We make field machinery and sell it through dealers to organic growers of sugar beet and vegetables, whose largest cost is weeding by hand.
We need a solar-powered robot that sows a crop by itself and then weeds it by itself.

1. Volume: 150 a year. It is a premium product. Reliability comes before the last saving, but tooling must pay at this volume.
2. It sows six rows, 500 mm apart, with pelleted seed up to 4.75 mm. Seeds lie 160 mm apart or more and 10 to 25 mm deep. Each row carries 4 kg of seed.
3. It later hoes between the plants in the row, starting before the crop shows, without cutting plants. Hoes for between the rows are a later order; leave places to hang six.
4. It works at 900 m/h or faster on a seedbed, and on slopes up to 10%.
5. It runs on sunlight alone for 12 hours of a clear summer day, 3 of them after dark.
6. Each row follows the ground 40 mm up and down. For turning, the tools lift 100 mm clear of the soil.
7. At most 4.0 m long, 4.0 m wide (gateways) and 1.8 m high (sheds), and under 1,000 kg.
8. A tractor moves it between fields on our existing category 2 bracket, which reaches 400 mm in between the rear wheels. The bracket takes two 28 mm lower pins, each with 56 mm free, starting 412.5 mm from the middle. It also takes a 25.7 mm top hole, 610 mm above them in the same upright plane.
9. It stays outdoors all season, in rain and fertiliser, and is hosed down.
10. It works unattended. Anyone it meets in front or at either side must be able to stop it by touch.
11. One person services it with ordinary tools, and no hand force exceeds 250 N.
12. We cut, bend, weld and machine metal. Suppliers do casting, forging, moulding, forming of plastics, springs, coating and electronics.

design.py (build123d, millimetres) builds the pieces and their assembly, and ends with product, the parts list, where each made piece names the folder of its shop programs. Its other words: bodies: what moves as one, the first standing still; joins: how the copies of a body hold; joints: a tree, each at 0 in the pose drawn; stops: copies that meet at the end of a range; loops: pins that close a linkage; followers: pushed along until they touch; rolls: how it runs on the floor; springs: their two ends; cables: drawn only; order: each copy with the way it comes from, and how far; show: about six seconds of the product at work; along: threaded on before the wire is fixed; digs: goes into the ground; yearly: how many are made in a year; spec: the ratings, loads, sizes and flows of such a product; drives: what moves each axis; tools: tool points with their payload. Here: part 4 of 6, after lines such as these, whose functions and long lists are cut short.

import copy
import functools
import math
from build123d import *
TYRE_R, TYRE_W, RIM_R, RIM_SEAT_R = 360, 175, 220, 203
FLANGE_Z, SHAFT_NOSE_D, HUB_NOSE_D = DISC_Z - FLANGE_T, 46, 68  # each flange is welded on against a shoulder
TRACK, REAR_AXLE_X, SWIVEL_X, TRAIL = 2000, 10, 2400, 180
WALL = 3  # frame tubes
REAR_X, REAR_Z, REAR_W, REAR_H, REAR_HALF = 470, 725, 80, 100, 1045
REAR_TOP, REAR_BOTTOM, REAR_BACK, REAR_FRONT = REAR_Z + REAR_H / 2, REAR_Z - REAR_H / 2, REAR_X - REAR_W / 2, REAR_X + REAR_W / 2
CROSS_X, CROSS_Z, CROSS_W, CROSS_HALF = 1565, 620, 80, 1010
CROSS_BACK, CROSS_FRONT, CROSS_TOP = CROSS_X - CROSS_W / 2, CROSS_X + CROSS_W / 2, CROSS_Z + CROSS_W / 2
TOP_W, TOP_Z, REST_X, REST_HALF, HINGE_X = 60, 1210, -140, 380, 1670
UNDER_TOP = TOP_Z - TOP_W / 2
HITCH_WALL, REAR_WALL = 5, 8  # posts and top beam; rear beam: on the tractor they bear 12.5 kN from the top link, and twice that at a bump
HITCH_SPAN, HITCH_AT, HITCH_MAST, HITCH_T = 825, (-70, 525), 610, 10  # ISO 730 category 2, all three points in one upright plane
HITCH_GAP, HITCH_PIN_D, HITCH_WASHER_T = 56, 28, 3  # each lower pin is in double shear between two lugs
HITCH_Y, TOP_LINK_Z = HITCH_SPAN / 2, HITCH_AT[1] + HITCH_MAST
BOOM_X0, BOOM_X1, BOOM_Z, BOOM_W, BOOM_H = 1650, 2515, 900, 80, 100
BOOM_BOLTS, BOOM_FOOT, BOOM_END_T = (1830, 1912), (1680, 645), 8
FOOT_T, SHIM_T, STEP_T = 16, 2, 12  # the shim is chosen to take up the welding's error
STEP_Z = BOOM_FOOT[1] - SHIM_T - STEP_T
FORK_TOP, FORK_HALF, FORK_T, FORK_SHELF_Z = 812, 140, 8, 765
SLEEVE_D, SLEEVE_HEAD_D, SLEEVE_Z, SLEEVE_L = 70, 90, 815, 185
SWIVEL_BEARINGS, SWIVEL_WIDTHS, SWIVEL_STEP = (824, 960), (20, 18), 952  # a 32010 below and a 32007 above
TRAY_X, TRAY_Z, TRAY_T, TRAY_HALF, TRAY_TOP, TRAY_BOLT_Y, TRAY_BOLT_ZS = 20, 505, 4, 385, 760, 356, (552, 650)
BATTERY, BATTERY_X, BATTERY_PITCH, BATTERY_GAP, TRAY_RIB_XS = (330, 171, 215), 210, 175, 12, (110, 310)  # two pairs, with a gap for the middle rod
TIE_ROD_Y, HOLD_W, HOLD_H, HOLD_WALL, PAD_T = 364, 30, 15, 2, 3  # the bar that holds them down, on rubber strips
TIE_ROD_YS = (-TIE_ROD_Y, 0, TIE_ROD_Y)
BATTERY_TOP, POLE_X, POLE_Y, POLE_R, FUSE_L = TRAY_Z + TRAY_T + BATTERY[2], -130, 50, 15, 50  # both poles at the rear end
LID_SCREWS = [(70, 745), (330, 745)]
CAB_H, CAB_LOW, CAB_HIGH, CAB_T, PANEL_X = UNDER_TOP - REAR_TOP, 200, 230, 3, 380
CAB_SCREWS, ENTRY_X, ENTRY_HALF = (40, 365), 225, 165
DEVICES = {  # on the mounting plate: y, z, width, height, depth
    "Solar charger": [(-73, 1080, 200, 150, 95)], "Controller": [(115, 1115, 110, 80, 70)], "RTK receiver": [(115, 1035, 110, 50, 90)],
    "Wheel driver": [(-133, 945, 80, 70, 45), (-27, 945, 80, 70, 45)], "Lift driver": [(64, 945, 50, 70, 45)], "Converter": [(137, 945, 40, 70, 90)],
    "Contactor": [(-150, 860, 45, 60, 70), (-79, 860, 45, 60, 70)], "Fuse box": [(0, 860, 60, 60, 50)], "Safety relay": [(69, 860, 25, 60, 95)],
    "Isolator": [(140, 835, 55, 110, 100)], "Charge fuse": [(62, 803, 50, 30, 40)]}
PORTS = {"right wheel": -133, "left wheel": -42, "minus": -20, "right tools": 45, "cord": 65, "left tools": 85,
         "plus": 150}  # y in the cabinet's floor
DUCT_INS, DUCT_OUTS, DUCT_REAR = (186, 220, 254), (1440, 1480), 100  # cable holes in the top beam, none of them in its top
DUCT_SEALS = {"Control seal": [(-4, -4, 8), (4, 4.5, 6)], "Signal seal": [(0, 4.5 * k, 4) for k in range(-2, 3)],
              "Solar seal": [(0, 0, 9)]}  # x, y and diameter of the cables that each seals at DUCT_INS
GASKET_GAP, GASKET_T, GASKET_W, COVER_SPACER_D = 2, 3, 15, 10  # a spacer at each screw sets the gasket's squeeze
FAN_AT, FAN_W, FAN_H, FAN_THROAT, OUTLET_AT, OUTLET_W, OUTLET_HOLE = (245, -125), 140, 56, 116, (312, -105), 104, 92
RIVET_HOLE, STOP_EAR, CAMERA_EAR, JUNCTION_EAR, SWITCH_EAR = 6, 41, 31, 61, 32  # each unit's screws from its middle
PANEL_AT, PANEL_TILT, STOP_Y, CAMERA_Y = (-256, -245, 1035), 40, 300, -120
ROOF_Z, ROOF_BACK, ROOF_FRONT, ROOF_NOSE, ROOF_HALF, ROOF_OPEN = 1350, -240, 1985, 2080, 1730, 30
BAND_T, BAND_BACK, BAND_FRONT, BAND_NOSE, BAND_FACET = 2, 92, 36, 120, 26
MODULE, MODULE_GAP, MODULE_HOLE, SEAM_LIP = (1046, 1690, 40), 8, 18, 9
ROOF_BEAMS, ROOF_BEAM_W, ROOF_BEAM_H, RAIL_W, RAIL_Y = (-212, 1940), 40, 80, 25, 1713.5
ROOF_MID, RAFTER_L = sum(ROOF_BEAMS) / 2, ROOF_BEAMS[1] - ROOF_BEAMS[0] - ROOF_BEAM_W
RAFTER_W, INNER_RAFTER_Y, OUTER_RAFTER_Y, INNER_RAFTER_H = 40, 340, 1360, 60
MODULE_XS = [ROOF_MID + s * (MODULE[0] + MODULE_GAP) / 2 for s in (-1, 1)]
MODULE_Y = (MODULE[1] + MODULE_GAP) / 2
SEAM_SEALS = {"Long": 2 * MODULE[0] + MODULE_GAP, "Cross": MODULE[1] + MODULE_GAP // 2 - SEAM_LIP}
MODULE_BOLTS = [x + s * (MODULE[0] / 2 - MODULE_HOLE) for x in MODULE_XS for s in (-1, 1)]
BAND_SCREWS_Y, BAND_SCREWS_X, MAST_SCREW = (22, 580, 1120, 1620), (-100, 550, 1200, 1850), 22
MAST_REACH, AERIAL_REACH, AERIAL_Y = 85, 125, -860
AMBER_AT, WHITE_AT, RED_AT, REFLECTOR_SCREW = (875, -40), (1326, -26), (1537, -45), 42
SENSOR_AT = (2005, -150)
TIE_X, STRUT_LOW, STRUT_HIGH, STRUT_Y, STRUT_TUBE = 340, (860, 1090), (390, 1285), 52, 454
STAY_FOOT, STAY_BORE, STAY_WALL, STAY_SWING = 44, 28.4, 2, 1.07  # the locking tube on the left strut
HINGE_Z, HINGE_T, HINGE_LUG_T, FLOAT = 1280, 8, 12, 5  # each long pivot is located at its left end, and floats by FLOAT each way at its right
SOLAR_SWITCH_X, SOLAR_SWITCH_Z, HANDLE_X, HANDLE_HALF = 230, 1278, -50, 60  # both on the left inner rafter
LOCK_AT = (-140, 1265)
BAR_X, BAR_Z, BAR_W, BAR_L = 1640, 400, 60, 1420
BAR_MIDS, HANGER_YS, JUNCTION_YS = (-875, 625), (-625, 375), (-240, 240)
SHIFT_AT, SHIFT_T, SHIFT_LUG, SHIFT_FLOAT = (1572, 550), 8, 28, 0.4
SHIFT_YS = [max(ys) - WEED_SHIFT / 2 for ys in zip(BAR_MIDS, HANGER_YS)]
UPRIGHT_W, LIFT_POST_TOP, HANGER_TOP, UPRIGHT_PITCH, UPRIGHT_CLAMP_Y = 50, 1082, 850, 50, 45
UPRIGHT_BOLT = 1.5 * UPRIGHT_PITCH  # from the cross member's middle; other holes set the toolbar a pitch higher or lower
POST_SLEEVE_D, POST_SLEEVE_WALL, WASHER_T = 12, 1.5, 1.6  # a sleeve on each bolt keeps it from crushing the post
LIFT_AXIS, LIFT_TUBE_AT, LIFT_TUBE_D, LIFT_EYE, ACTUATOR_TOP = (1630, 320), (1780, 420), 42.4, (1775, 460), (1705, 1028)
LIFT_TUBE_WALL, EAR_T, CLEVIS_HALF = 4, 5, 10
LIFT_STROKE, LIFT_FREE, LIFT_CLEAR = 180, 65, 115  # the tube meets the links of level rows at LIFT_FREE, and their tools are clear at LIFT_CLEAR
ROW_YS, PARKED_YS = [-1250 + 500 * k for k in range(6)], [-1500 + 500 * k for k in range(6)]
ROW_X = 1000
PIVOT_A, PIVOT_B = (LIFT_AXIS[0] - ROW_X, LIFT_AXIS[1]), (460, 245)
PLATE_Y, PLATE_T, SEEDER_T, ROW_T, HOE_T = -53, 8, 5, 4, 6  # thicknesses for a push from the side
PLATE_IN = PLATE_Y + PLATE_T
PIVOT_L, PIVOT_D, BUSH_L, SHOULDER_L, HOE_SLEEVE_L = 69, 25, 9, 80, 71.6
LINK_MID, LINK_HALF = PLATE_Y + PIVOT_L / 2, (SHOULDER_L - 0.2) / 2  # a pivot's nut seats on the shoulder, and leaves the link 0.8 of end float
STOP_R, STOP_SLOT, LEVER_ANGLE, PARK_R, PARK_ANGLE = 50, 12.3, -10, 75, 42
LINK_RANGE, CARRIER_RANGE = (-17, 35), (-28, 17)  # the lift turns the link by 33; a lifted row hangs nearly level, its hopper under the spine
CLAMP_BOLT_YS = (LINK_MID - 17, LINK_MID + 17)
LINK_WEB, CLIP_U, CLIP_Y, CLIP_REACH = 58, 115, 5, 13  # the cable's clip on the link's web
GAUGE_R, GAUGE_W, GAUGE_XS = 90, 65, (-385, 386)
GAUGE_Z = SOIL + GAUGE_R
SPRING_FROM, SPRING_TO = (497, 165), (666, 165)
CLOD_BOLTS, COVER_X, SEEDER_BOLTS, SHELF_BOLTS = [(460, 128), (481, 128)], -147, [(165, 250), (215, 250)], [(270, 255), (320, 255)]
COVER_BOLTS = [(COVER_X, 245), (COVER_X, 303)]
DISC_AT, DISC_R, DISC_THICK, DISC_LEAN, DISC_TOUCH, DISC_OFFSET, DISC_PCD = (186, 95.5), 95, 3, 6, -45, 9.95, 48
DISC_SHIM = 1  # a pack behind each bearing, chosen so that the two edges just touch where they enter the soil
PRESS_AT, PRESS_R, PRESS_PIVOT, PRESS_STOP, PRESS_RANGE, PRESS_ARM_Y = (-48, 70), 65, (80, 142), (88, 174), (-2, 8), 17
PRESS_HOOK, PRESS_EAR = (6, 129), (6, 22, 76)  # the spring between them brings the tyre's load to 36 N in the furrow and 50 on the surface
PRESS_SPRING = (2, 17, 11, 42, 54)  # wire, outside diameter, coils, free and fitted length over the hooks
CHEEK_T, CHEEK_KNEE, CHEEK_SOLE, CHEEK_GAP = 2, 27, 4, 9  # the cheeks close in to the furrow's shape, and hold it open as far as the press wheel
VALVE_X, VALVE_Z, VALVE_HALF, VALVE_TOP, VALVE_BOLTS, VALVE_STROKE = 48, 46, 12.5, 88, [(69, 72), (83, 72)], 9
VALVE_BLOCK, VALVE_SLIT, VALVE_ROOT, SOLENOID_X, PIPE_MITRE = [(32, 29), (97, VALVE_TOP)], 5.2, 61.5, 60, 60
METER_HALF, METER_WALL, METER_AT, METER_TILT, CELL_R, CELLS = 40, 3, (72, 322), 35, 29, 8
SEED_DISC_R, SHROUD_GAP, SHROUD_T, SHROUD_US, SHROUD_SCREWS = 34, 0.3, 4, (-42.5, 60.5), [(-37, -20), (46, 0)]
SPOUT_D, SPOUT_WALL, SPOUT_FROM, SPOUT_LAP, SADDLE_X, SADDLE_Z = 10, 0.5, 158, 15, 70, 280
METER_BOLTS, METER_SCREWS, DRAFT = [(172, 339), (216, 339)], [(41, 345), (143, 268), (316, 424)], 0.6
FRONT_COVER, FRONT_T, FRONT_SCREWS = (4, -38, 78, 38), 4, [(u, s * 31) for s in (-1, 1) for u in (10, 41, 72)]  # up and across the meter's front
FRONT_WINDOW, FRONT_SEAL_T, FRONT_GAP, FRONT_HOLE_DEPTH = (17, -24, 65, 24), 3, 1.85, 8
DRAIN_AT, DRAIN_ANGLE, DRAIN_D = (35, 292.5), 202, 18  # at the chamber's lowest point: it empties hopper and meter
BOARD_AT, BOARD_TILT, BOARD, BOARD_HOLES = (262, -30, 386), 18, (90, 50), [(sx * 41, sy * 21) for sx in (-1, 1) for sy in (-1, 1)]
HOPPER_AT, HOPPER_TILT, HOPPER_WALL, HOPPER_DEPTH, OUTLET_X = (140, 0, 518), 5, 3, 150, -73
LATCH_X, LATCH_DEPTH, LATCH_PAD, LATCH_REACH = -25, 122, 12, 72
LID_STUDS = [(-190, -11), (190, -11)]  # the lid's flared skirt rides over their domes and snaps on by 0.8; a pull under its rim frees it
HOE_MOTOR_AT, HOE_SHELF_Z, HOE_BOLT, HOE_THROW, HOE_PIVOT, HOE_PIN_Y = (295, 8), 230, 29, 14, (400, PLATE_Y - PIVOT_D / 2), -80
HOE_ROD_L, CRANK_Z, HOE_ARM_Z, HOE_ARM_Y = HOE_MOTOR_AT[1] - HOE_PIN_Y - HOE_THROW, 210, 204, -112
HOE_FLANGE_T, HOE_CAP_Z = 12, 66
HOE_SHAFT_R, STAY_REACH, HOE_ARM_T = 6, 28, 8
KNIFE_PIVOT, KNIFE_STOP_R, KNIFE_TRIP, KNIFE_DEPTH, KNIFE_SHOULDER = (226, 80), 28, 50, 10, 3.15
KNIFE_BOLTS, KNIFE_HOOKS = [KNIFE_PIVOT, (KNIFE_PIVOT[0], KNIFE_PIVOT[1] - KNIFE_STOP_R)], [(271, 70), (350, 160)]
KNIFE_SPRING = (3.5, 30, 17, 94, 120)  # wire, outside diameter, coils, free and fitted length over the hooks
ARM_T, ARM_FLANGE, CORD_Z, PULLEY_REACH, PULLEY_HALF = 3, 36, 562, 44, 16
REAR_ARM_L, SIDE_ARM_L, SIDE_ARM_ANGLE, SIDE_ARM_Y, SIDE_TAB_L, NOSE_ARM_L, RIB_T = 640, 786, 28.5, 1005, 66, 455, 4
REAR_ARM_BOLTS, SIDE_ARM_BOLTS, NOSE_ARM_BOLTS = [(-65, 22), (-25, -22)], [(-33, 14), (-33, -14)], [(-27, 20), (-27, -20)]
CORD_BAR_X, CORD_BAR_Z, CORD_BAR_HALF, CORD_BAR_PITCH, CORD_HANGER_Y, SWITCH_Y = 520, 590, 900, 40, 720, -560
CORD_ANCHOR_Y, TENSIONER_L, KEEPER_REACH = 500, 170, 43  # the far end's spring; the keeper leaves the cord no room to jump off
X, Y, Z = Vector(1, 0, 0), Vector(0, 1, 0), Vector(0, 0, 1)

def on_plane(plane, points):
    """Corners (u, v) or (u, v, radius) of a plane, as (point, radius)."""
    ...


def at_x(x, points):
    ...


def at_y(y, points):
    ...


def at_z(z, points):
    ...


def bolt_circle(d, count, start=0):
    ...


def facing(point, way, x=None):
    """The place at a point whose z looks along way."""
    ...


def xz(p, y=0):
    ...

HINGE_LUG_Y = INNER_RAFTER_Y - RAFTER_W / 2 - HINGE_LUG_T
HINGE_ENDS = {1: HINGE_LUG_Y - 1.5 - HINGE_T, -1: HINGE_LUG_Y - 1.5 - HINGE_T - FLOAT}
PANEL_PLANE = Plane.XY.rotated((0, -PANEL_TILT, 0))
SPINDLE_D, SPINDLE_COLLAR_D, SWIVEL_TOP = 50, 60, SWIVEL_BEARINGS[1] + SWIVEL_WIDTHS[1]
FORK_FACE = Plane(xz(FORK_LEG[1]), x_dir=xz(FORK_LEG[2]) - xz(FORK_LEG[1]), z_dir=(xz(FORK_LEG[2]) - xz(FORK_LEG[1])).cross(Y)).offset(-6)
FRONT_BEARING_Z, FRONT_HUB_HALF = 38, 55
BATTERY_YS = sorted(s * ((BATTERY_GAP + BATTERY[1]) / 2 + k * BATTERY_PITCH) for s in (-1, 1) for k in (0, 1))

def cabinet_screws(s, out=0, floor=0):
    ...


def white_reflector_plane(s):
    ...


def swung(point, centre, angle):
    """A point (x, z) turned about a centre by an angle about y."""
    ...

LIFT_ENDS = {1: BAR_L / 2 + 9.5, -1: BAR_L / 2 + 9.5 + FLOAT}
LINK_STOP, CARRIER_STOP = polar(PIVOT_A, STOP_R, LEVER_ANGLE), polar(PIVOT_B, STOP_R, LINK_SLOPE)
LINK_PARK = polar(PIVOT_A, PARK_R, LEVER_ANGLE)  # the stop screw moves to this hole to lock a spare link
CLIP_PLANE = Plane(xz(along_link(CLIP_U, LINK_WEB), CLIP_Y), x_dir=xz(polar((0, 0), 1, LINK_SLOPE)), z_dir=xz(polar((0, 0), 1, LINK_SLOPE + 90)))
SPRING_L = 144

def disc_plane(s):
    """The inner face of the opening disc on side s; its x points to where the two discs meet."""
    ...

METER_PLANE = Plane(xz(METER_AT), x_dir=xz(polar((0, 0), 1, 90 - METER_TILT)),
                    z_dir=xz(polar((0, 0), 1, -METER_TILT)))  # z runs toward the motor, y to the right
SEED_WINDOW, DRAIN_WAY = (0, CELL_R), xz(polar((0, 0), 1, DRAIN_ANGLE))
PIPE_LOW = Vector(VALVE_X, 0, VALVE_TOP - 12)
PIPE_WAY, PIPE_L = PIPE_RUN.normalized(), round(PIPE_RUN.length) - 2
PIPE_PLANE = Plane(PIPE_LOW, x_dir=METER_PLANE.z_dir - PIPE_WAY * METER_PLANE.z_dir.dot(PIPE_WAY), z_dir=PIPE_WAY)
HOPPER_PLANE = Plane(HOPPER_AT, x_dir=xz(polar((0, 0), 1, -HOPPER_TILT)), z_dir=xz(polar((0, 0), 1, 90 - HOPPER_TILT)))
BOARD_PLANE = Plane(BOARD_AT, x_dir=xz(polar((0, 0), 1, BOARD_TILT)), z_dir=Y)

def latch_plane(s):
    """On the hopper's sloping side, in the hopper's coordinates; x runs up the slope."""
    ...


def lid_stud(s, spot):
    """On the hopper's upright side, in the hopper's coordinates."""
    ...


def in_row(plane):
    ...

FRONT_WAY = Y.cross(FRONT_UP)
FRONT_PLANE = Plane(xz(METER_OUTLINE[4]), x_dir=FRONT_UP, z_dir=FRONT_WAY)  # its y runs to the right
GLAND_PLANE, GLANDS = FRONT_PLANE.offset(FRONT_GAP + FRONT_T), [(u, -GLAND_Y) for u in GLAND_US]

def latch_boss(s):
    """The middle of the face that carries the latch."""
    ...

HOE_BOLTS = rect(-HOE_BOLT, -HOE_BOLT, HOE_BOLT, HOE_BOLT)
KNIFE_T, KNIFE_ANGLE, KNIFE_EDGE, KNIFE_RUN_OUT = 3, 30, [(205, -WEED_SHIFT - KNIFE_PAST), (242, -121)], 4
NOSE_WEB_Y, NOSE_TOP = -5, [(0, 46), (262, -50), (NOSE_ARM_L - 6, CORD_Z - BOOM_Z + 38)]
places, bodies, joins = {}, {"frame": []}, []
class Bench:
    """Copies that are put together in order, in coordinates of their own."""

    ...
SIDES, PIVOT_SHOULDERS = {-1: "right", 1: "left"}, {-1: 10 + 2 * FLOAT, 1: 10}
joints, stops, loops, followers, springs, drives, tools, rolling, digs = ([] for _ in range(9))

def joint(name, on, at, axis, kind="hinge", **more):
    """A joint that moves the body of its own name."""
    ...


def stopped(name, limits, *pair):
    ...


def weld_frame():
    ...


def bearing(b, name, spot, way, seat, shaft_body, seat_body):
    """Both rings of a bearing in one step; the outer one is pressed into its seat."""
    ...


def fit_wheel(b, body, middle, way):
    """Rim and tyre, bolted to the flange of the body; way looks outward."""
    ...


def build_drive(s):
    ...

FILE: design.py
def build_front():
    boom = Bench("boom weldment")
    tube = boom.put("Boom", (BOOM_X0, 0, BOOM_Z))
    sleeve = boom.weld(tube, "Swivel sleeve", (SWIVEL_X, 0, SLEEVE_Z), way=-Z)
    boom.weld(tube, "Boom sleeve", *[(x, 0, BOOM_Z - BOOM_H / 2) for x in BOOM_BOLTS])
    leg = boom.weld(tube, "Boom leg", (BOOM_X0, 0, BOOM_FOOT[1] + FOOT_T), way=-Z)
    boom.weld(leg, "Boom foot", (BOOM_FOOT[0], 0, BOOM_FOOT[1]), way=-Z)
    boom.weld(tube, "Boom end", (BOOM_X1, 0, BOOM_Z), way=X)
    robot.fit(boom, X)
    robot.screws("Bolt M12x120", at_z(BOOM_Z + BOOM_H / 2 + 4, [(x, 0) for x in BOOM_BOLTS]), Z, BOOM_H + 4)
    robot.put("Boom shim", (BOOM_FOOT[0], 0, BOOM_FOOT[1] - SHIM_T), way=X, travel=100)
    robot.screws("Bolt M16x30", [(BOOM_FOOT[0], 0, STEP_Z)], -Z)
    cone, _ = bearing(robot, "Swivel thrust bearing", (SWIVEL_X, 0, SWIVEL_BEARINGS[0]), -Z, sleeve, "swivel", "frame")
    robot.press(sleeve, "Swivel seal", facing((SWIVEL_X, 0, SLEEVE_Z + 8), -Z), way=-Z, travel=40)
    fork = Bench("fork weldment", "swivel", Pos(SWIVEL_X, 0, 0))
    halves = [fork.put("Right fork half")]
    halves.append(fork.weld(halves[0], "Left fork half", way=Y))
    spindle = fork.weld(halves, "Swivel spindle", (0, 0, FORK_TOP))
    fork.weld([*halves, spindle], "Fork shelf", (0, 0, FORK_SHELF_Z), way=-Z, travel=600)
    fork.weld(halves, "Fork face", FORK_FACE.location, way=X)
    robot.fit(fork, -Z)
    joins.append([cone, spindle, "press"])
    robot.put("Swivel spacer", (SWIVEL_X, 0, SWIVEL_STEP), body="swivel", travel=200)
    bearing(robot, "Swivel bearing", (SWIVEL_X, 0, SWIVEL_BEARINGS[1]), Z, sleeve, "swivel", "frame")
    robot.put("Swivel washer", (SWIVEL_X, 0, SWIVEL_TOP), body="swivel", travel=60)
    robot.screws("Bolt M12x25", [(SWIVEL_X, 0, SWIVEL_TOP + 5)], Z, body="swivel")
    robot.press(sleeve, "Swivel cap", (SWIVEL_X, 0, SLEEVE_Z + SLEEVE_L), travel=40)
    middle = Vector(SWIVEL_X - TRAIL, 0, TYRE_R)
    axle = Plane(middle, x_dir=X, z_dir=-Y)
    hub = Bench("front hub weldment", "front wheel")
    barrel = hub.put("Front hub", axle.location)
    hub.weld(barrel, "Front flange", axle.offset(FLANGE_Z).location, way=-Y)
    b = Bench("front wheel set", "swivel")
    b.fit(hub)
    b.put("Front axle", axle.location, way=Y)
    for s in SIDES:
        bearing(b, "Hub bearing", facing(middle + Y * s * FRONT_BEARING_Z, Y * s), Y * s, barrel, "swivel", "front wheel")
        b.put("Axle spacer", facing(middle + Y * s * (FRONT_BEARING_Z + 15), Y * s), way=Y * s, travel=120)
    fit_wheel(b, "front wheel", middle, -Y)
    robot.fit(b, -Z)
    for s in SIDES:
        robot.screws("Bolt M12x30", [middle + Y * s * FORK_HALF], Y * s, body="swivel")
    joint("swivel", "frame", (SWIVEL_X, 0, SLEEVE_Z), Z)
    joint("front wheel", "swivel", middle, Y)


def build_power():
    b = robot
    box = Bench("battery tray weldment")
    tray, top = box.put("Battery tray"), BATTERY_TOP
    box.weld(tray, "Battery grid", (BATTERY_X, 0, TRAY_Z + TRAY_T))
    box.weld(tray, "Tray rib", *[(x, 0, TRAY_Z - 12.5) for x in TRAY_RIB_XS], way=-Z)
    b.fit(box, -X, 500)
    b.screws("Bolt M10x25", at_x(REAR_BACK - TRAY_T, [(s * TRAY_BOLT_Y, z) for s in SIDES for z in TRAY_BOLT_ZS]), -X, TRAY_T + 5)
    blocks = b.put("Battery", *[(BATTERY_X, y, TRAY_Z + TRAY_T) for y in BATTERY_YS], way=[Z * 20, -X * 500])
    hold, hold_top = Bench("battery bar with pads"), top + PAD_T + HOLD_H
    bar = hold.put("Battery bar", (BATTERY_X, 0, hold_top - HOLD_H / 2))
    joins.extend([strip, bar, "glue"] for strip in hold.put("Battery pad", *[(BATTERY_X, s * TIE_ROD_Y / 2, top) for s in SIDES], way=-Z, travel=20))
    b.fit(hold, [Z * 16, -X * 500])
    b.put("Tie rod M8x260", *[(BATTERY_X, y, hold_top + 12) for y in TIE_ROD_YS], way=-Z)
    b.put("Nut M8", *[(BATTERY_X, y, hold_top) for y in TIE_ROD_YS], way=[Z * 14, -X * 500])
    b.nuts("M8", [Vector(BATTERY_X, y, TRAY_Z) for y in TIE_ROD_YS], -Z)
    for k, (block, y) in enumerate(zip(blocks, BATTERY_YS)):  # each string's plus pole carries its fuse
        for s in SIDES:
            clamp = b.put("Pole fuse" if s < 0 and k % 2 == 0 else "Pole clamp", (BATTERY_X + POLE_X, y + s * POLE_Y, top), travel=60)
            joins.append([clamp, block, "clamp"])
    b.put("Battery lid", way=-X, travel=500)
    for s in SIDES:
        b.screws("Button screw M4x8", at_y(s * (TRAY_HALF + 2), LID_SCREWS), Y * s)
    b.by_ears("Outlet filter", facing((*OUTLET_AT, REAR_TOP + CAB_T), Z, Y), "Cabinet floor-1", OUTLET_W / 2 + 6, come=-X * 300)
    b.by_ears("Filter fan", facing((*FAN_AT, UNDER_TOP), Z, Y), "Cabinet roof-1", FAN_W / 2 + 6)
    for name, spots in DEVICES.items():
        b.put(name, *[facing((PANEL_X, y, z), -X, Y) for y, z, *_ in spots], way=-X)
    b.screws("Button screw M4x8", at_x(PANEL_X - 3, [(y + s * (w / 2 + 6), z) for spots in DEVICES.values() for y, z, w, *_ in spots for s in SIDES]),
             -X, then=-X * 300)
    b.by_ears("Cable entry", facing((ENTRY_X, 0, REAR_TOP + CAB_T), Z, Y), "Cabinet floor-1", ENTRY_HALF + 10, 5, come=-X * 300)
    b.grommets(["Top beam-1"] * 2, [(x, 0, UNDER_TOP) for x in DUCT_OUTS], -Z, "Duct grommet")
    for s in SIDES:
        b.grommets(["Top beam-1"], [(DUCT_REAR, s * TOP_W / 2, TOP_Z)], Y * s, "Duct grommet")
    for piece, x in zip(DUCT_SEALS, DUCT_INS):
        joins.append([b.put(piece, facing((x, 0, UNDER_TOP), -Z, X), way=-Z, travel=40), "Top beam-1", "snap"])
    b.grommets(["Cord hanger-1", "Cord hanger-2"], [(REAR_X, s * CORD_HANGER_Y + 1.5, CORD_BAR_Z + 5) for s in SIDES], Y)
    anchor = Vector(REAR_X, CORD_ANCHOR_Y, CORD_BAR_Z + 5)
    tensioner = Bench("cord tensioner with nut")
    tensioner.put("Cord tensioner", facing(anchor, Y))
    tensioner.put("Nut M8", facing(anchor + Y * 1.5, Y), way=-Y, travel=60)
    b.fit(tensioner, [Y * 40, -Z * 200])
    b.nuts("M8", [anchor - Y * 1.5], -Y)
    for s, side in SIDES.items():
        b.rivet_nuts(f"{side.title()} cabinet wall-1", *cabinet_screws(s, 0, REAR_TOP))
    cover = Bench("cabinet cover with gasket", base=Pos(0, 0, REAR_TOP))
    shell = cover.put("Cabinet cover")
    joins.append([shell, cover.put("Cover gasket", way=X), "glue"])
    for s in SIDES:
        spots, lean = cabinet_screws(s)
        joins.extend([spacer, shell, "glue"] for spacer in cover.put("Cover spacer", *[facing(p, lean) for p, _ in spots], way=-lean, travel=20))
    b.fit(cover, [-X * 190, Y * 1400])
    for s in SIDES:
        b.screws("Button screw M5x16", *cabinet_screws(s, 2 + GASKET_GAP, REAR_TOP))
    panel = Pos(PANEL_AT) * PANEL_PLANE.location
    joins.append([b.put("Operator panel", panel, way=-X), b.put("Panel face", panel, way=None), "glue"])  # sold as one unit
    b.screws("Bolt M6x12", on_plane(Plane(panel).offset(-4), [(-30, 0), (30, 0)]), -PANEL_PLANE.z_dir)
    b.by_ears("Stop box", facing((REST_X, STOP_Y, UNDER_TOP), -Z, Y), "Rest tube-1", STOP_EAR,
              knob=("Stop button", facing((REST_X - 30, STOP_Y, UNDER_TOP - 36), -X)))
    b.by_ears("Camera", facing((HINGE_X + TOP_W / 2, CAMERA_Y, TOP_Z), X, Y), "Hinge tube-1", CAMERA_EAR)
    for y in JUNCTION_YS:
        b.by_ears("Junction box", facing((CROSS_X, y, CROSS_TOP), Z, Y), "Cross member-1", JUNCTION_EAR)
    b.put("Cord switch", facing((REAR_X, SWITCH_Y, REAR_BOTTOM), -Z, -Y), way=-Z)
    b.screws("Button screw M4x8", at_z(REAR_BOTTOM - 3, [(REAR_X, SWITCH_Y + k * SWITCH_EAR) for k in SIDES]), -Z)


def build_hitch():
    for s in SIDES:
        out, inside = Y * s, xz(HITCH_AT, s * (HITCH_Y - HITCH_T))
        robot.put("Hitch pin", facing(inside + out * (HITCH_GAP + 2 * HITCH_T), out, X), way=out, travel=120)
        robot.put("Washer M20", facing(inside, -out), way=-out, travel=40)
        robot.put("Hitch nut", facing(inside - out * HITCH_WASHER_T, -out), way=-out, travel=35)


def weld_pivot(b, plate, spot, piece="Pivot tube", way=Y):
    return b.weld(plate, piece, facing(spot, way), way=-way, travel=120)


def bush_pivot(b, tube, spot, length=PIVOT_L, way=Y):
    b.press(tube, "Flanged bush", facing(spot, -way), way=-way, travel=30)
    b.press(tube, "Flanged bush", facing(spot + way * length, way), way=way, travel=30)


actuator_seats = {}


def build_lift(s, mid, hanger_y):
    side = SIDES[s]
    lift, barrel, rod = f"{side} lift", f"{side} actuator", f"{side} actuator rod"
    bar = Bench(f"{side} toolbar weldment")
    tube = bar.put("Toolbar", (BAR_X, mid, BAR_Z))
    for k in SIDES:
        bar.weld(tube, "Toolbar end", (BAR_X, mid + k * (BAR_L / 2 + 4), BAR_Z), way=Y * k)
    for piece, y in (("Toolbar hanger", hanger_y), ("Lift post", mid)):
        post = bar.weld(tube, piece, (BAR_X, y, BAR_Z + BAR_W / 2))
    ears = [mid + k * (CLEVIS_HALF - EAR_T / 2) for k in SIDES]
    bar.weld(post, "Actuator ear", *[xz(ACTUATOR_TOP, y) for y in ears], way=X)
    frame = Bench(f"{side} lift frame", lift)
    pipe = frame.put("Lift tube", xz(LIFT_TUBE_AT, mid))
    frame.weld(pipe, "Lift lug", *[xz(LIFT_TUBE_AT, y) for y in ears])
    arms = [frame.weld(pipe, "Lift arm", xz(LIFT_AXIS, mid + k * (LIFT_ENDS[k] + 4)), way=Y * k) for k in SIDES]
    for k, arm in zip(SIDES, arms):
        frame.press(arm, "Flanged bush", facing(xz(LIFT_AXIS, mid + k * LIFT_ENDS[k]), -Y * k), way=-Y * k, travel=30)
    b = Bench(f"{side} toolbar")
    b.fit(bar)
    lugged, shift = Bench(f"{side} clamp with lug"), max(mid, hanger_y)
    lugged.weld(lugged.put("Upright clamp", (CROSS_FRONT, shift, CROSS_Z)), "Shift lug", (0, shift - SHIFT_LUG, 0), way=-X, travel=60)
    b.fit(lugged, -X, 300)
    b.put("Upright clamp", (CROSS_FRONT, min(mid, hanger_y), CROSS_Z), way=-X)
    fronts = [Vector(BAR_X + BAR_W / 2, y, CROSS_Z + k * UPRIGHT_BOLT) for y in (hanger_y, mid) for k in SIDES]
    b.put("Post sleeve", *[facing(p, -X) for p in fronts], way=X, travel=80)
    b.put("Washer M8", *[facing(p, X) for p in fronts], way=X, travel=20)
    b.screws("Bolt M8x80", [p + X * WASHER_T for p in fronts], X, WASHER_T + BAR_W + 5)
    screw, head = Bench(f"{side} shift screw with nut"), xz(SHIFT_AT, SHIFT_YS[s > 0] - (SHIFT_T + SHIFT_FLOAT) / 2)
    screw.screws("Shift screw M12x180", [head], -Y)
    screw.put("Nut M12", facing(head + Y * (SHIFT_T + SHIFT_FLOAT), Y), way=Y, travel=200)
    b.fit(screw, -Y, 220)
    b.fit(frame, X)
    for k, shoulder in PIVOT_SHOULDERS.items():
        b.jammed_pin(xz(LIFT_AXIS, mid + k * (BAR_L / 2 + 8 + shoulder)), Y * k, 8, length=shoulder)
    down = (xz(LIFT_EYE) - xz(ACTUATOR_TOP)).normalized()
    seat = Plane(xz(ACTUATOR_TOP, mid), x_dir=Y.cross(down) * s, z_dir=down)
    case = b.put("Actuator", seat.location, way=X, body=barrel)
    actuator_seats[s] = seat
    ram = b.put("Actuator rod", Plane(xz(LIFT_EYE, mid), x_dir=Y.cross(-down), z_dir=-down).location, way=None, body=rod)
    b.screws("Shoulder screw 12x20", [xz(ACTUATOR_TOP, mid + CLEVIS_HALF)], Y, 2 * CLEVIS_HALF)
    b.screws("Shoulder screw 12x20", [xz(LIFT_EYE, mid + CLEVIS_HALF)], Y, 2 * CLEVIS_HALF, lift)
    robot.fit(b, X)
    robot.u_bolts("U-bolt M10x80", [Vector(CROSS_BACK, y + k * UPRIGHT_CLAMP_Y, CROSS_Z) for y in (mid, hanger_y) for k in SIDES], X, Z, CROSS_W + 10,
                  CROSS_W + 5)
    joint(lift, "frame", xz(LIFT_AXIS, mid), Y)
    joint(barrel, "frame", xz(ACTUATOR_TOP, mid), Y)
    joint(rod, barrel, xz(LIFT_EYE, mid), down, "slide", range=[0, LIFT_STROKE])
    loops.append({"between": [rod, lift], "at": xz(LIFT_EYE, mid), "axis": Y})
    # Its brake is its self-locking screw, and its end switches are set to LIFT_STROKE
    drives.append({"joint": rod, "by": [case, ram], "rated": 3500, "peak": 4000, "speed": 12, "brake": True})
    return pipe


def pin_link(b, origin, body, turn=0):
    """Pivot and stop screw of a link that is turned nose down by turn."""
    near = origin + Y * (LINK_MID - LINK_HALF)
    b.screws("Shoulder screw 12x80", [near + xz(PIVOT_A)], -Y, SHOULDER_L, body)
    hole = swung(LINK_PARK, PIVOT_A, turn) if turn else LINK_STOP
    return b.screws("Shoulder screw 12x10", [near + xz(hole, ROW_T + 10)], Y, ROW_T + 10, body, then=-Z * 100)


def fit_clamp(name, y, parked=False):
    """parked: with a link that is locked up between the rows; its passive carrier with the hoe wires is off for sowing."""
    b = Bench(name + " clamp", base=Pos(ROW_X, y, 0))
    clamp = b.put("Row clamp")
    cheek = b.weld(clamp, "Clamp cheek", (0, PLATE_Y + PIVOT_L, 0), way=Y, travel=60)
    tube = weld_pivot(b, [clamp, cheek], xz(PIVOT_A, PLATE_Y))
    bush_pivot(b, tube, xz(PIVOT_A, PLATE_Y))
    if parked:
        b.put("Row link", Pos(xz(PIVOT_A)) * Rot(0, PARK_ANGLE, 0) * Pos(-xz(PIVOT_A)), way=-Z, travel=500)
        pin_link(b, Vector(), "frame", PARK_ANGLE)
    robot.u_bolts("U-bolt M8x60", [Vector(BAR_X - BAR_W / 2, y + u, BAR_Z) for u in CLAMP_BOLT_YS], X, Z, BAR_W + 8, BAR_W + ROW_T, over=b)
    return clamp


def build_seeder(n, base, carrier):
    """Frame, discs, valve and press wheel of row n."""
    welded = Bench(f"seeder frame {n}", carrier, base)
    frame = welded.put("Seeder frame")
    for s in SIDES:
        welded.weld(frame, "Disc stub", disc_plane(s).location, way=Y * s, travel=100)
    b = Bench(f"seeder {n}", carrier, base)
    b.fit(welded)
    valve, plunger = Bench(f"valve unit {n}", carrier, base), f"valve {n}"
    block = valve.put("Valve body")
    magnet, spot = Bench(f"solenoid {n}", plunger, base), facing((SOLENOID_X, 0, VALVE_Z), X)
    coil, core = magnet.put("Solenoid", spot, body=carrier), magnet.put("Solenoid plunger", spot, way=None)
    magnet.put("Valve gate", spot, way=-X, travel=30)
    valve.fit(magnet, X, 80)
    pipe = valve.press(block, "Seed pipe", PIPE_PLANE.location, way=PIPE_WAY)
    eye = valve.put("Seed sensor", facing(PIPE_LOW + PIPE_WAY * 15, PIPE_WAY), way=PIPE_WAY)
    tie = valve.put("Hose tie", PIPE_PLANE.offset(SPOUT_FROM + 5).location, way=PIPE_WAY, travel=40)
    joins.extend([[coil, block, "clamp"], [eye, pipe, "glue"], [tie, pipe, "clamp"]])
    valve.fit(build_meter(n, base, carrier, pipe), PIPE_WAY, 300)
    b.fit(valve, -X, 500)
    b.screws("Bolt M6x12", at_y(PLATE_IN, METER_BOLTS), -Y)
    joint(plunger, carrier, b.point((VALVE_X, 0, VALVE_Z)), X, "slide", range=[0, VALVE_STROKE])
    drives.append({"joint": plunger, "by": [coil, core], "rated": 2, "peak": 4, "speed": 500})  # at the start of its stroke
    digs.extend(b.put(piece, way=Y * s, travel=80) for s, piece in zip(SIDES, ("Coulter cheek", "Left coulter cheek")))
    b.screws("Button screw M5x40", at_y(-VALVE_HALF - CHEEK_T, VALVE_BOLTS), -Y, 2 * (VALVE_HALF + CHEEK_T))
    for s, side in SIDES.items():
        name, plane = f"{side} disc {n}", disc_plane(s)
        unit, seat = Bench(name + " with hub", name, base), plane.offset(DISC_THICK).location
        hub = unit.put("Disc hub", seat)
        bearing(unit, "Disc bearing", seat, -plane.z_dir, hub, carrier, name)
        digs.append(unit.put("Opening disc", plane.location, way=-plane.z_dir, travel=60))
        unit.screws("Button screw M5x8", on_plane(plane, bolt_circle(DISC_PCD, 3, 60)), -plane.z_dir)
        b.put("Disc shim", plane.offset(DISC_THICK - DISC_SHIM).location, way=plane.z_dir, travel=40)
        b.fit(unit, plane.z_dir, 120)
        b.nuts("M12", [plane.offset(DISC_THICK + 10).origin], plane.z_dir)
        joint(name, carrier, b.point(plane.origin), plane.z_dir)
    arm_body, wheel_body = f"press arm {n}", f"press wheel {n}"
    press, spot = Bench(f"press unit {n}", arm_body, base), facing(xz(PRESS_AT), Y, X)
    arm = press.put("Press arm")
    press.press(arm, "Press bush", facing(xz(PRESS_PIVOT, SEEDER_T / 2), Y), way=-Y, travel=60)
    press.put("Press spindle", spot, way=-Y, travel=80)
    digs.extend([frame, press.put("Press tyre", spot, way=None, body=wheel_body)])
    press.put("Press wheel", spot, way=None, body=wheel_body)
    press.nuts("M10", [xz(PRESS_AT, PRESS_ARM_Y + ROW_T)], Y)
    b.fit(press, -X)
    _, stop = b.screws("Shoulder screw 12x20", at_y(SEEDER_T / 2 + 20, [PRESS_PIVOT, PRESS_STOP]), Y, 20 + SEEDER_T)
    b.spring("Press spring", PRESS_SPRING[-1], (arm_body, xz(PRESS_HOOK, PRESS_ARM_Y + ROW_T / 2)), (carrier, Vector(PRESS_EAR) - Z * CHEEK_T / 2), Y)
    joint(arm_body, carrier, b.point(xz(PRESS_PIVOT)), Y, range=PRESS_RANGE, holds_by="load")
    stopped(arm_body, PRESS_RANGE, arm, stop)
    joint(wheel_body, arm_body, b.point(xz(PRESS_AT)), Y)
    return b


def build_meter(n, base, carrier, hose):
    b, disc, spot, d = Bench(f"meter {n}", carrier, base), f"seed disc {n}", METER_PLANE.location, METER_PLANE.z_dir
    housing = b.put("Right meter half")
    b.press(housing, "Insert M6", *[facing(xz(p, -METER_HALF), -Y) for p in METER_BOLTS], way=-Y, travel=30)  # knurled and set hot
    joins.append([b.put("Seed brush", spot, way=Y, travel=60), housing, "glue"])
    spout = b.put("Seed spout", PIPE_PLANE.offset(SPOUT_FROM).location, way=-PIPE_WAY, travel=120)
    joins.extend([[spout, housing, "glue"], [spout, hose, "press"]])
    b.put("Row board", BOARD_PLANE.location, way=Y, travel=120)
    b.screws("Tapping screw 2.9x9.5", on_plane(BOARD_PLANE.offset(1.6), BOARD_HOLES), Y)
    unit = Bench(f"meter drive {n}", carrier, base)
    unit.put("Meter plate", spot)
    motor = unit.put("Meter motor", spot, way=d, travel=60)
    shaft = unit.put("Meter shaft", spot, way=None, body=disc)
    unit.screws("Sunk screw M3x8", on_plane(METER_PLANE, bolt_circle(32, 4, 45)), -d)
    unit.put("Meter shroud", spot, way=-d, travel=40)
    unit.screws("Sunk screw M3x8", on_plane(METER_PLANE.offset(-SHROUD_T), SHROUD_SCREWS), -d)
    unit.put("Seed disc", spot, way=-d, body=disc, travel=40)
    unit.screws("Set screw M4x10", [METER_PLANE.from_local_coords((13, 0, -10))], METER_PLANE.x_dir, body=disc)
    b.fit(unit, Y, 150)
    left = Bench(f"left meter half {n}", carrier, base)
    joins.append([left.put("Left meter half"), left.put("Meter gasket", way=-Y, travel=30), "glue"])
    b.fit(left, Y, 100)
    b.screws("Tapping screw 3.9x19", at_y(METER_WALL, METER_SCREWS), Y)
    cover, out, seat = Bench(f"meter cover {n}", carrier, base), FRONT_WAY, FRONT_PLANE.offset(FRONT_GAP)
    joins.append([cover.put("Meter cover", seat.location), cover.put("Meter cover seal", seat.location, way=-out, travel=30), "glue"])
    cover.put("Cable gland", *[facing(p, out) for p, _ in on_plane(GLAND_PLANE, GLANDS)], way=out, travel=40)
    cover.put("Gland nut", *[facing(p, -out, Y) for p, _ in on_plane(seat, GLANDS)], way=-out, travel=30)
    b.fit(cover, out, 60)
    b.screws("Tapping screw 2.9x13", on_plane(GLAND_PLANE, FRONT_SCREWS), out)
    b.press(housing, "Drain plug", facing(xz(DRAIN_AT), DRAIN_WAY), way=DRAIN_WAY, travel=30)
    joint(disc, carrier, b.point(xz(METER_AT)), -d)  # a cell passes the brush, then the shield, then the window
    drives.append({"joint": disc, "by": [motor, shaft], "rated": 3, "peak": 5, "speed": 120})
    return b


def fit_hopper(b):
    hopper = b.put("Hopper", HOPPER_PLANE.location, way=HOPPER_PLANE.z_dir)
    for s in SIDES:
        plane = in_row(latch_plane(s))
        b.put("Toggle latch", plane.location, way=plane.z_dir, travel=40)
        b.screws("Tapping screw 3.9x9.5", [latch_boss(s) + Y * s * 2], Y * s)
        b.screws("Button screw M4x12", [plane.from_local_coords((LATCH_REACH, 0, 2))], plane.z_dir, 2 + HOPPER_WALL)
    studs = []
    for s in SIDES:
        feet = [in_row(lid_stud(s, spot)) for spot in LID_STUDS]
        b.screws("Button screw M5x8", [foot.offset(-HOPPER_WALL).origin for foot in feet], -feet[0].z_dir)
        studs += b.put("Dome nut M5", *[foot.location for foot in feet], way=feet[0].z_dir, travel=30)
    lid = b.put("Hopper lid", HOPPER_PLANE.location, way=HOPPER_PLANE.z_dir)
    joins.extend([lid, stud, "snap"] for stud in studs)
    return hopper


def build_hoe(b, n, carrier):
    crank, rod, arm, trip = f"hoe crank {n}", f"hoe rod {n}", f"hoe arm {n}", f"hoe knife {n}"
    x, y = HOE_MOTOR_AT
    b.put("Hoe shelf", way=Y)
    b.screws("Button screw M8x25", at_y(PLATE_IN + ROW_T, SHELF_BOLTS), Y, PLATE_T + ROW_T)
    motor = b.put("Hoe motor", (x, y, HOE_SHELF_Z), travel=150)
    shaft = b.put("Hoe shaft", facing((x, y, HOE_SHELF_Z), Z, Y), way=None, body=crank)
    b.screws("Cap screw M5x16", at_z(HOE_SHELF_Z + HOE_FLANGE_T, [(x + u, y + v) for u, v, _ in HOE_BOLTS]), Z)
    b.put("Crank key", facing((x, y, HOE_SHELF_Z), Z, Y), way=Y, body=crank, travel=60)
    b.put("Hoe crank", facing((x, y, CRANK_Z), Z, Y), way=-Z, body=crank, travel=60)
    b.screws("Set screw M5x8", [(x, y + HOE_SHAFT_R + 9.5, CRANK_Z + 5)], Y, body=crank)
    tool = Bench(f"hoe tool {n}", arm, b.base)
    tool.weld(tool.put("Hoe arm"), "Hoe stay", (*HOE_PIVOT, HOE_ARM_Z), travel=60)
    tool.put("Hoe rod", (x, y - HOE_THROW, HOE_ARM_Z + 0.5), body=rod, travel=40)
    tool.screws("Rod screw 8x6", [(x, HOE_PIN_Y, CRANK_Z)], Z)
    knife, inside = tool.put("Hoe knife", way=-Z, body=trip), HOE_ARM_Y + HOE_ARM_T
    _, knife_stop = tool.screws("Knife screw 10x3", at_y(inside + KNIFE_SHOULDER, KNIFE_BOLTS), Y)
    tool.spring("Knife spring", KNIFE_SPRING[-1], (trip, xz(KNIFE_HOOKS[0], inside + KNIFE_T / 2)),
                (arm, xz(KNIFE_HOOKS[1], inside - HOE_ARM_T / 2)), -Y)
    b.fit(tool, -Y, 250)
    b.jammed_pin(Vector(*HOE_PIVOT, HOE_ARM_Z + SHOULDER_L), Z, HOE_ARM_T, arm, length=SHOULDER_L)
    b.screws("Rod screw 8x6", [(x, y - HOE_THROW, HOE_ARM_Z)], -Z, body=crank)
    joint(crank, carrier, b.point((x, y, CRANK_Z)), Z)
    joint(arm, carrier, b.point((*HOE_PIVOT, HOE_ARM_Z)), Z)
    joint(trip, arm, b.point(xz(KNIFE_PIVOT, inside + KNIFE_T / 2)), Y, range=[0, KNIFE_TRIP])
    stopped(trip, [0, KNIFE_TRIP], knife, knife_stop)
    joint(rod, crank, b.point((x, y - HOE_THROW, CRANK_Z)), Z)
    loops.append({"between": [rod, arm], "at": b.point((x, HOE_PIN_Y, CRANK_Z)), "axis": Z})
    drives.append({"joint": crank, "by": [motor, shaft], "rated": 4, "peak": 8, "speed": 720})  # the driver limits the torque to the peak
    digs.append(knife)

def build_row(n, y, clamp, lift_tube):
    base, link_body, carrier = Pos(ROW_X, y, 0), f"link {n}", f"carrier {n}"
    welded, sleeve_foot = Bench(f"side plate {n}", carrier, base), Vector(*HOE_PIVOT, HOE_ARM_Z + (SHOULDER_L - HOE_T - HOE_SLEEVE_L) / 2)
    plate = welded.put("Side plate")
    tube = weld_pivot(welded, plate, xz(PIVOT_B, PLATE_Y))
    sleeve = welded.weld(plate, "Hoe sleeve", sleeve_foot, way=-Y, travel=60)
    bush_pivot(welded, tube, xz(PIVOT_B, PLATE_Y))
    bush_pivot(welded, sleeve, sleeve_foot, HOE_SLEEVE_L, Z)
    b = Bench(f"carrier unit {n}", carrier, base)
    b.fit(welded)
    build_hoe(b, n, carrier)
    b.put("Clod plough", way=X, travel=120)
    b.screws("Button screw M8x25", at_y(PLATE_IN, CLOD_BOLTS), Y, PLATE_T + ROW_T)
    digs.append(b.put("Cover plough", way=Y, travel=120))
    b.screws("Button screw M8x25", at_y(PLATE_IN + ROW_T, COVER_BOLTS), Y, PLATE_T + ROW_T)
    for x, end in zip(GAUGE_XS, ("rear", "front")):
        name, spot = f"{end} gauge wheel {n}", facing((x, 0, GAUGE_Z), Y, X)
        b.put("Gauge spindle", spot, way=Y, travel=150)
        b.put("Gauge wheel", spot, way=None, body=name)
        b.nuts("M12", [Vector(x, PLATE_Y, GAUGE_Z)], -Y)
        joint(name, carrier, b.point((x, 0, GAUGE_Z)), Y)
    b.fit(build_seeder(n, base, carrier), Y, 300)
    b.screws("Button screw M8x25", at_y(PLATE_IN + SEEDER_T, SEEDER_BOLTS), Y, PLATE_T + SEEDER_T)
    hopper = fit_hopper(b)
    arm = Bench(f"link with clip {n}", link_body, base)
    link = arm.put("Row link")
    arm.put("Cable clip", CLIP_PLANE.location, way=CLIP_PLANE.z_dir, travel=40)
    arm.screws("Button screw M4x12", on_plane(CLIP_PLANE.offset(2), [(0, -CLIP_REACH)]), CLIP_PLANE.z_dir, 2 + ROW_T)
    b.fit(arm, X, 300)
    _, carrier_stop = b.screws("Shoulder screw 12x80", at_y(LINK_MID - LINK_HALF, [PIVOT_B, CARRIER_STOP]), -Y, SHOULDER_L, link_body)
    robot.fit(b, -Z, 700)
    link_stop = pin_link(robot, base.position, link_body)
    ends = [xz(p, PLATE_Y + ROW_T / 2) for p in (SPRING_FROM, SPRING_TO)]
    spring = robot.put("Row spring", base * facing(ends[0] + X * ((ends[1] - ends[0]).length - SPRING_L) / 2, X), way=-Y, travel=60)
    springs.append({"copy": spring, "from": [carrier, b.point(ends[0])], "to": ["frame", b.point(ends[1])]})
    joint(link_body, "frame", b.point(xz(PIVOT_A)), Y, range=LINK_RANGE, holds_by="load")
    # The carrier rocks at any lift, as far as the soil under its gauge wheels lets it
    joint(carrier, link_body, b.point(xz(PIVOT_B)), Y, range=CARRIER_RANGE, holds_by="load",
          after={f"{SIDES[1 if y > 0 else -1]} actuator rod": LIFT_CLEAR})
    stopped(link_body, LINK_RANGE, link_stop, clamp)
    stopped(carrier, CARRIER_RANGE, carrier_stop, plate)
    # The soil under the gauge wheels carries the row until the lift tube meets the link's lever and pushes it on
    followers.append({"joint": link_body, "between": [link, lift_tube], "pushed": True})
    tools.append({"on": hopper, "at": b.point(HOPPER_AT), "payload_kg": 4})


def build_roof():
    base = Pos(0, 0, ROOF_Z)
    frame = Bench("roof frame", "roof", base)
    beams = [frame.put("Roof beam", (ROOF_BEAMS[0], 0, -BAND_T - ROOF_BEAM_H / 2))]
    inner = frame.weld(beams, "Inner rafter", *[(ROOF_MID, s * INNER_RAFTER_Y, -MODULE[2] - INNER_RAFTER_H / 2) for s in SIDES], way=X)
    outer = frame.weld(beams, "Outer rafter", *[(ROOF_MID, s * OUTER_RAFTER_Y, -MODULE[2] - RAFTER_W / 2) for s in SIDES], way=X)
    rails = frame.weld(beams, "Roof rail", *[(ROOF_MID, s * RAIL_Y, -BAND_T - RAIL_W / 2) for s in SIDES], way=X)
    beams.append(frame.weld([*inner, *outer, *rails], "Roof beam", (ROOF_BEAMS[1], 0, -BAND_T - ROOF_BEAM_H / 2), way=X))
    tie = frame.weld(inner, "Roof tie", (TIE_X, 0, -MODULE[2] - INNER_RAFTER_H / 2))
    frame.weld(tie, "Strut lug", *[xz(STRUT_HIGH, s * (STRUT_Y - 3)) - Z * ROOF_Z for s in SIDES], way=X)
    frame.weld(beams[0], "Lock tongue", xz(LOCK_AT, -7) - Z * ROOF_Z, way=-Z)
    for s, rafter in zip(SIDES, inner):
        frame.weld(rafter, "Hinge lug", (HINGE_X, s * (HINGE_LUG_Y + HINGE_LUG_T / 2), HINGE_Z - ROOF_Z), way=-Z)
    b = Bench("roof with modules", "roof", base)
    b.fit(frame)
    for beam, x in zip(beams, ROOF_BEAMS):
        b.rivet_nuts(beam, at_z(-BAND_T, [(x, s * y) for y in BAND_SCREWS_Y for s in SIDES]), Z)
    b.rivet_nuts(beams[0], at_z(-BAND_T, [(ROOF_BEAMS[0], AERIAL_Y + s * MAST_SCREW) for s in SIDES]), Z)
    for s, rail in zip(SIDES, rails):
        b.rivet_nuts(rail, at_z(-BAND_T, [(x, s * RAIL_Y) for x in BAND_SCREWS_X]), Z)
    spots = [Pos(x, s * MODULE_Y, 0) * Rot(0, 0, 90 - 90 * s) for x in MODULE_XS for s in SIDES]
    modules = []
    for spot in spots:
        modules.append(b.put("Module frame", spot))
        b.put("Module laminate", spot, way=None)
    lanes = [s * y for y in (INNER_RAFTER_Y, OUTER_RAFTER_Y) for s in SIDES]
    b.screws("Button screw M6x16", at_z(-MODULE[2] - 2, [(x, y) for x in MODULE_BOLTS for y in lanes]), -Z, then=-Z * 80)
    for k, s in enumerate((1, -1)):
        b.put("Flange nut M6", *[(x, y, 2 - MODULE[2]) for x in MODULE_BOLTS[k::2] for y in lanes], way=[Z * 14, X * s * 40, Y * 60, -Z * 200])
    seals = b.put("Cross seam seal", *[Pos(ROOF_MID, s * (SEAM_LIP + SEAM_SEALS["Cross"] / 2), 0) * Rot(0, 0, 90) for s in SIDES], travel=40)
    seals.append(b.put("Long seam seal", (ROOF_MID, 0, 0), travel=40))
    joins.extend([seal, module, "glue"] for seal, module in zip(seals, modules))
    switch, handle = (facing((x, INNER_RAFTER_Y + RAFTER_W / 2, SOLAR_SWITCH_Z - ROOF_Z), Y, X) for x in (SOLAR_SWITCH_X, HANDLE_X))
    b.by_ears("Solar switch", switch, inner[1], STOP_EAR, knob=("Solar switch knob", switch * Pos(0, 0, 60)))
    b.by_ears("Roof handle", handle, inner[1], HANDLE_HALF + 14)
    for s, side in SIDES.items():
        b.put(f"{side.title()} rear band", way=-X)
        b.put(f"{side.title()} front band", way=X)
    for s, side in SIDES.items():
        b.put(f"{side.title()} band", way=Y * s)
    plain = [(x, s * y) for x in ROOF_BEAMS for y in BAND_SCREWS_Y[1:] for s in SIDES] + [(x, s * RAIL_Y) for x in BAND_SCREWS_X for s in SIDES]
    b.screws("Button screw M5x16", at_z(0, plain), Z)
    for piece, x, y, s in (("Dome antenna", ROOF_BEAMS[0], 0, -1), ("Dome antenna", ROOF_BEAMS[1], 0, 1),
                           ("Rod aerial", ROOF_BEAMS[0], AERIAL_Y, -1)):
        mast = Bench(f"mast {x} {y}", "roof", base)
        bracket, reach = ("Aerial bracket", AERIAL_REACH) if y else ("Antenna bracket", MAST_REACH)
        mast.put(bracket, Pos(x, y, 0) * Rot(0, 0, 90 - 90 * s))
        mast.put(piece, (x + s * reach, y, 18), travel=60)
        mast.put("Antenna bolt", facing((x + s * reach, y, 15), -Z), way=-Z, travel=40)
        b.fit(mast, Z, 100)
        b.screws("Button screw M5x16", at_z(3, [(x, y + k * MAST_SCREW) for k in SIDES]), Z)
    b.grommets(["Right front band-1"], [(SENSOR_AT[0], SENSOR_AT[1] + 80, 0)], Z, "Band grommet")
    b.put("Rain sensor", Pos(*SENSOR_AT, 0) * Rot(0, 0, 90), travel=60)
    b.screws("Tapping screw 3.9x9.5", at_z(3, [(SENSOR_AT[0], SENSOR_AT[1] + k * 41) for k in SIDES]), Z)
    for s in SIDES:
        for piece, plane in (("Amber reflector", Plane((AMBER_AT[0], s * ROOF_HALF, AMBER_AT[1]), x_dir=X, z_dir=Y * s)),
                             ("White reflector", white_reflector_plane(s)),
                             ("Red reflector", Plane((ROOF_BACK, s * RED_AT[0], RED_AT[1]), x_dir=Y, z_dir=-X))):
            b.put(piece, plane.location, way=plane.z_dir, travel=40)
            b.screws("Tapping screw 3.9x16", on_plane(plane.offset(10), [(k * REFLECTOR_SCREW, 0) for k in SIDES]), plane.z_dir)
    buffers = robot.put("Roof buffer", *[facing((REST_X, s * INNER_RAFTER_Y, TOP_Z + TOP_W / 2), -Z) for s in SIDES], travel=60)
    joins.extend([buffer, "Rest tube-1", "glue"] for buffer in buffers)
    for k, s in enumerate(SIDES, 1):
        robot.press(f"Hinge plate-{k}", "Flanged bush", facing((HINGE_X, s * (HINGE_ENDS[s] + HINGE_T), HINGE_Z), Y * s), way=Y * s, travel=30)
    robot.fit(b)
    up = (xz(STRUT_HIGH) - xz(STRUT_LOW)).normalized()
    for s, side in SIDES.items():
        robot.screws(f"Shoulder screw 12x{PIVOT_SHOULDERS[s]}", [(HINGE_X, s * (HINGE_LUG_Y - PIVOT_SHOULDERS[s]), HINGE_Z)], -Y * s, body="roof",
                     then=X * 240 - Z * 160)
        barrel, rod, y = f"{side} strut", f"{side} strut rod", s * (STRUT_Y + 5)
        tube = robot.put("Strut tube", Plane(xz(STRUT_HIGH, y), x_dir=Y.cross(-up), z_dir=-up).location, way=[Y * s * 220, -Z * 80, Y * s * 1800],
                         body=barrel)
        ram = robot.put("Strut rod", Plane(xz(STRUT_LOW, y), x_dir=Y.cross(up), z_dir=up).location, way=None, body=rod)
        if s > 0:
            stay = robot.put("Strut lock tube", Plane(xz(STRUT_LOW, y), x_dir=Y.cross(up), z_dir=up).location, way=None, body="roof stay")
            joint("roof stay", rod, xz(STRUT_LOW, y) + up * (STAY_FOOT + 2), Y, range=[-STAY_SWING, STAY_SWING], holds_by="hand",
                  after={"roof lock": 40, "roof": ROOF_OPEN})
            stopped("roof stay", [-STAY_SWING, STAY_SWING], stay, ram)
        robot.jammed_pin(xz(STRUT_HIGH, y + s * 5), Y * s, 6, "roof", then=Y * s * 500 - Z * 200, aside=[X * 400, Y * s * 100])
        robot.jammed_pin(xz(STRUT_LOW, y + s * 5), Y * s, 6)
        joint(barrel, "roof", xz(STRUT_HIGH, y), Y)
        joint(rod, barrel, xz(STRUT_LOW, y), -up, "slide")
        loops.append({"between": [rod, "frame"], "at": xz(STRUT_LOW, y), "axis": Y})
    robot.put("Lock pin", facing(xz(LOCK_AT, -7), -Y), way=[-Y * 60, X * 80, -Z * 200], body="roof lock")
    joint("roof lock", "frame", xz(LOCK_AT), -Y, "slide", range=[0, 40], comes_out=True)
    joint("roof", "frame", (HINGE_X, 0, HINGE_Z), Y, range=[0, ROOF_OPEN], after={"roof lock": 40}, holds_by=[tube, ram])
    stopped("roof", [0], inner[0], buffers[0])
    stopped("roof", [ROOF_OPEN], tube, ram)


pulleys = {}


def build_arm(piece, spot, tip, rib=None, rib_side=1, strap=None):
    arm = Bench(piece.lower() + " with pulley", base=spot)
    web = arm.put(piece)
    if rib:
        arm.weld(web, rib, Rot(90 - 90 * rib_side, 0, 0), way=Y * rib_side, travel=100)
    if strap:
        arm.weld(web, strap, travel=60)
    arm.weld(web, "Pulley fork", tip, way=X, travel=100)
    middle = Vector(tip) + X * PULLEY_REACH
    arm.put("Cord pulley", middle, way=Y, travel=100)
    arm.put("Pulley bush", middle - Z * (PULLEY_HALF - 2), way=None)
    arm.screws("Button screw M8x45", [middle + Z * PULLEY_HALF], Z, 2 * PULLEY_HALF)
    robot.fit(arm, X, 400)
    pulleys[piece] = arm.point(middle)


def bolt_arm(s, piece, points, wall):
    """The nuts go in through the tube's open end."""
    robot.screws(piece, [p + X * ARM_T for p in points], X)
    robot.put("Nut M8", *[facing(p - X * wall, -X) for p in points], way=[-X * 20, Y * s * 120])


def build_arms():
    for s, side in SIDES.items():
        build_arm(f"{side.title()} rear arm", Pos(REAR_FRONT, s * REAR_HALF, REAR_Z) * Rot(0, 0, 90 * s), (REAR_ARM_L, -s * 14, CORD_Z - REAR_Z))
        bolt_arm(s, "Bolt M8x25", [Vector(REAR_FRONT, s * (REAR_HALF + u), REAR_Z + z) for u, z in REAR_ARM_BOLTS], REAR_WALL)
        build_arm(f"{side.title()} side arm", Pos(CROSS_FRONT, s * SIDE_ARM_Y, CROSS_Z) * Rot(0, 0, s * (90 - SIDE_ARM_ANGLE)),
                  (SIDE_ARM_L, s * 12, CORD_Z - CROSS_Z), "Side arm rib", -s)
        bolt_arm(s, "Bolt M8x20", [Vector(CROSS_FRONT, s * (SIDE_ARM_Y + u), CROSS_Z + z) for u, z in SIDE_ARM_BOLTS], WALL)
    build_arm("Nose arm", Pos(BOOM_X1 + BOOM_END_T + ARM_T, NOSE_WEB_Y, BOOM_Z), (NOSE_ARM_L, -NOSE_WEB_Y, CORD_Z - BOOM_Z), "Nose arm rib", -1,
              "Knee strap")
    robot.screws("Bolt M8x12", at_x(BOOM_X1 + BOOM_END_T + ARM_T, [(y, BOOM_Z + z) for y, z in NOSE_ARM_BOLTS]), X)


robot = Bench("robot")
robot.fit(weld_frame())
build_power()
build_hitch()
for hand in SIDES:
    build_drive(hand)
lift_tubes = [build_lift(hand, mid, hanger) for hand, mid, hanger in zip(SIDES, BAR_MIDS, HANGER_YS)]
row_clamps = [fit_clamp(f"row {number}", station) for number, station in enumerate(ROW_YS, 1)]
for number, station in enumerate(PARKED_YS, 1):
    fit_clamp(f"parked link {number}", station, parked=True)
for number, station in enumerate(ROW_YS, 1):
    build_row(number, station, row_clamps[number - 1], lift_tubes[station > 0])
build_front()
build_roof()
build_arms()

# ================================================================ cables
# Battery rail: four 12.8 V 100 Ah lithium blocks, two in series and two in parallel, 25.6 V 200 Ah -> a 125 A fuse on each string's plus pole
#   -> isolator -> fuse box (100 A). 25 mm2 leads. The isolator is the fuse box's only feed: turned off, it makes every load dead.
# Solar rail: four modules in parallel, 66 V 6 A each behind a 15 A fuse in its plug -> two-pole solar switch on the left rafter (6 mm2 on from there)
#   -> MPPT charger -> 80 A charge fuse -> the isolator's battery stud, 28.8 V 55 A. The parked robot charges with its isolator off.
# Cabinet fan (0.2 A, on from 35 C): the charger's fused auxiliary output, so that it also runs while the parked robot charges.
# Control rail: fuse box -> converter, 24 V 5 A -> controller, RTK receiver, safety relay, operator panel, camera, rain sensor.
# Power rail: fuse box -> two contactors in series, 24 V 100 A -> wheel drivers and lift driver, in 25 mm2. The stop button and the cord switch
#   open both channels of the safety relay, which drops both contactors; the wheel brakes then close by their springs.
# Wheel motors (21 A, 40 A peak), their brakes (0.8 A) and encoders: one hybrid cable each from its wheel driver; CAN to the controller.
# Lift actuators (6 A) and their potentiometers: the lift driver's H-bridges, through a trunk and the junction box of each side.
# Rows (24 V 4 A each, RS-485): the lift driver's 20 A fuses -> trunk (2.5 mm2) -> a 5 A fuse for each row in the junction box -> row cable
#   (0.75 mm2) -> row board, which drives the meter motor (1.2 A) and the valve solenoid (0.35 A), reads the seed sensor, and passes supply
#   and a start signal on to the hoe motor (2.5 A, 0.5 mm2). Row and actuator cables have slack for the toolbars' shift.
# Two GNSS antennas and the LTE aerial: coaxial leads to the RTK receiver. Roof cables run inside the top beam and leave it in a drip loop.
# Cables are tied to the tubes that they follow, and end in plugs or lugs; ties, plugs and the modules' fuses aren't drawn
cables, SLACK = [], "slack"
LEAD_LOOP = 100  # a row's leads loop out to its left, for its float and for the seeder's height and the meter's tilt


def cable(d, *way, cores=2, finish="black rubber", base=Vector()):
    """Straight runs between corners, each on the body named before it. A corner after SLACK is a free loop between two bodies."""
    points, owners, body = [], [], "frame"
    for item in way:
        if isinstance(item, str):
            body = item
        else:
            points.append(base + Vector(item))
            owners.append(body)
    runs = [b - a for a, b in zip(points, points[1:])]
    halves = [0, *[math.tan(math.radians(a.get_angle(b)) / 2) for a, b in zip(runs, runs[1:])], 0]
    cuts = [3.3 * d * half for half in halves]
    through = [[owners[0], points[0], runs[0].normalized()]]
    for k in range(1, len(runs)):
        free = owners[k] == SLACK
        cut = min(runs[k - 1].length - cuts[k - 1], runs[k].length - cuts[k + 1]) if free else cuts[k]
        for side, run in ((-1, runs[k - 1].normalized()), (1, runs[k].normalized())):
            if (points[k] + run * side * cut - through[-1][1]).length > 1:
                through.append([owners[k + side * free], points[k] + run * side * cut, run])
    if (points[-1] - through[-1][1]).length > 1:
        through.append([owners[-1], points[-1], runs[-1].normalized()])
    cables.append({"d": d, "cores": cores, "finish": finish, "through": through})


def terminal(y, z):
    """The point on the face of the device in the cabinet at y, z."""
    return next((PANEL_X - depth, y, z) for spots in DEVICES.values() for u, v, w, h, depth in spots if abs(y - u) < w / 2 and abs(z - v) < h / 2)


def from_port(name, z, level):
    """From a device down through the cabinet's floor."""
    return [terminal(PORTS[name], z), (ENTRY_X, PORTS[name], z), (ENTRY_X, PORTS[name], level)]
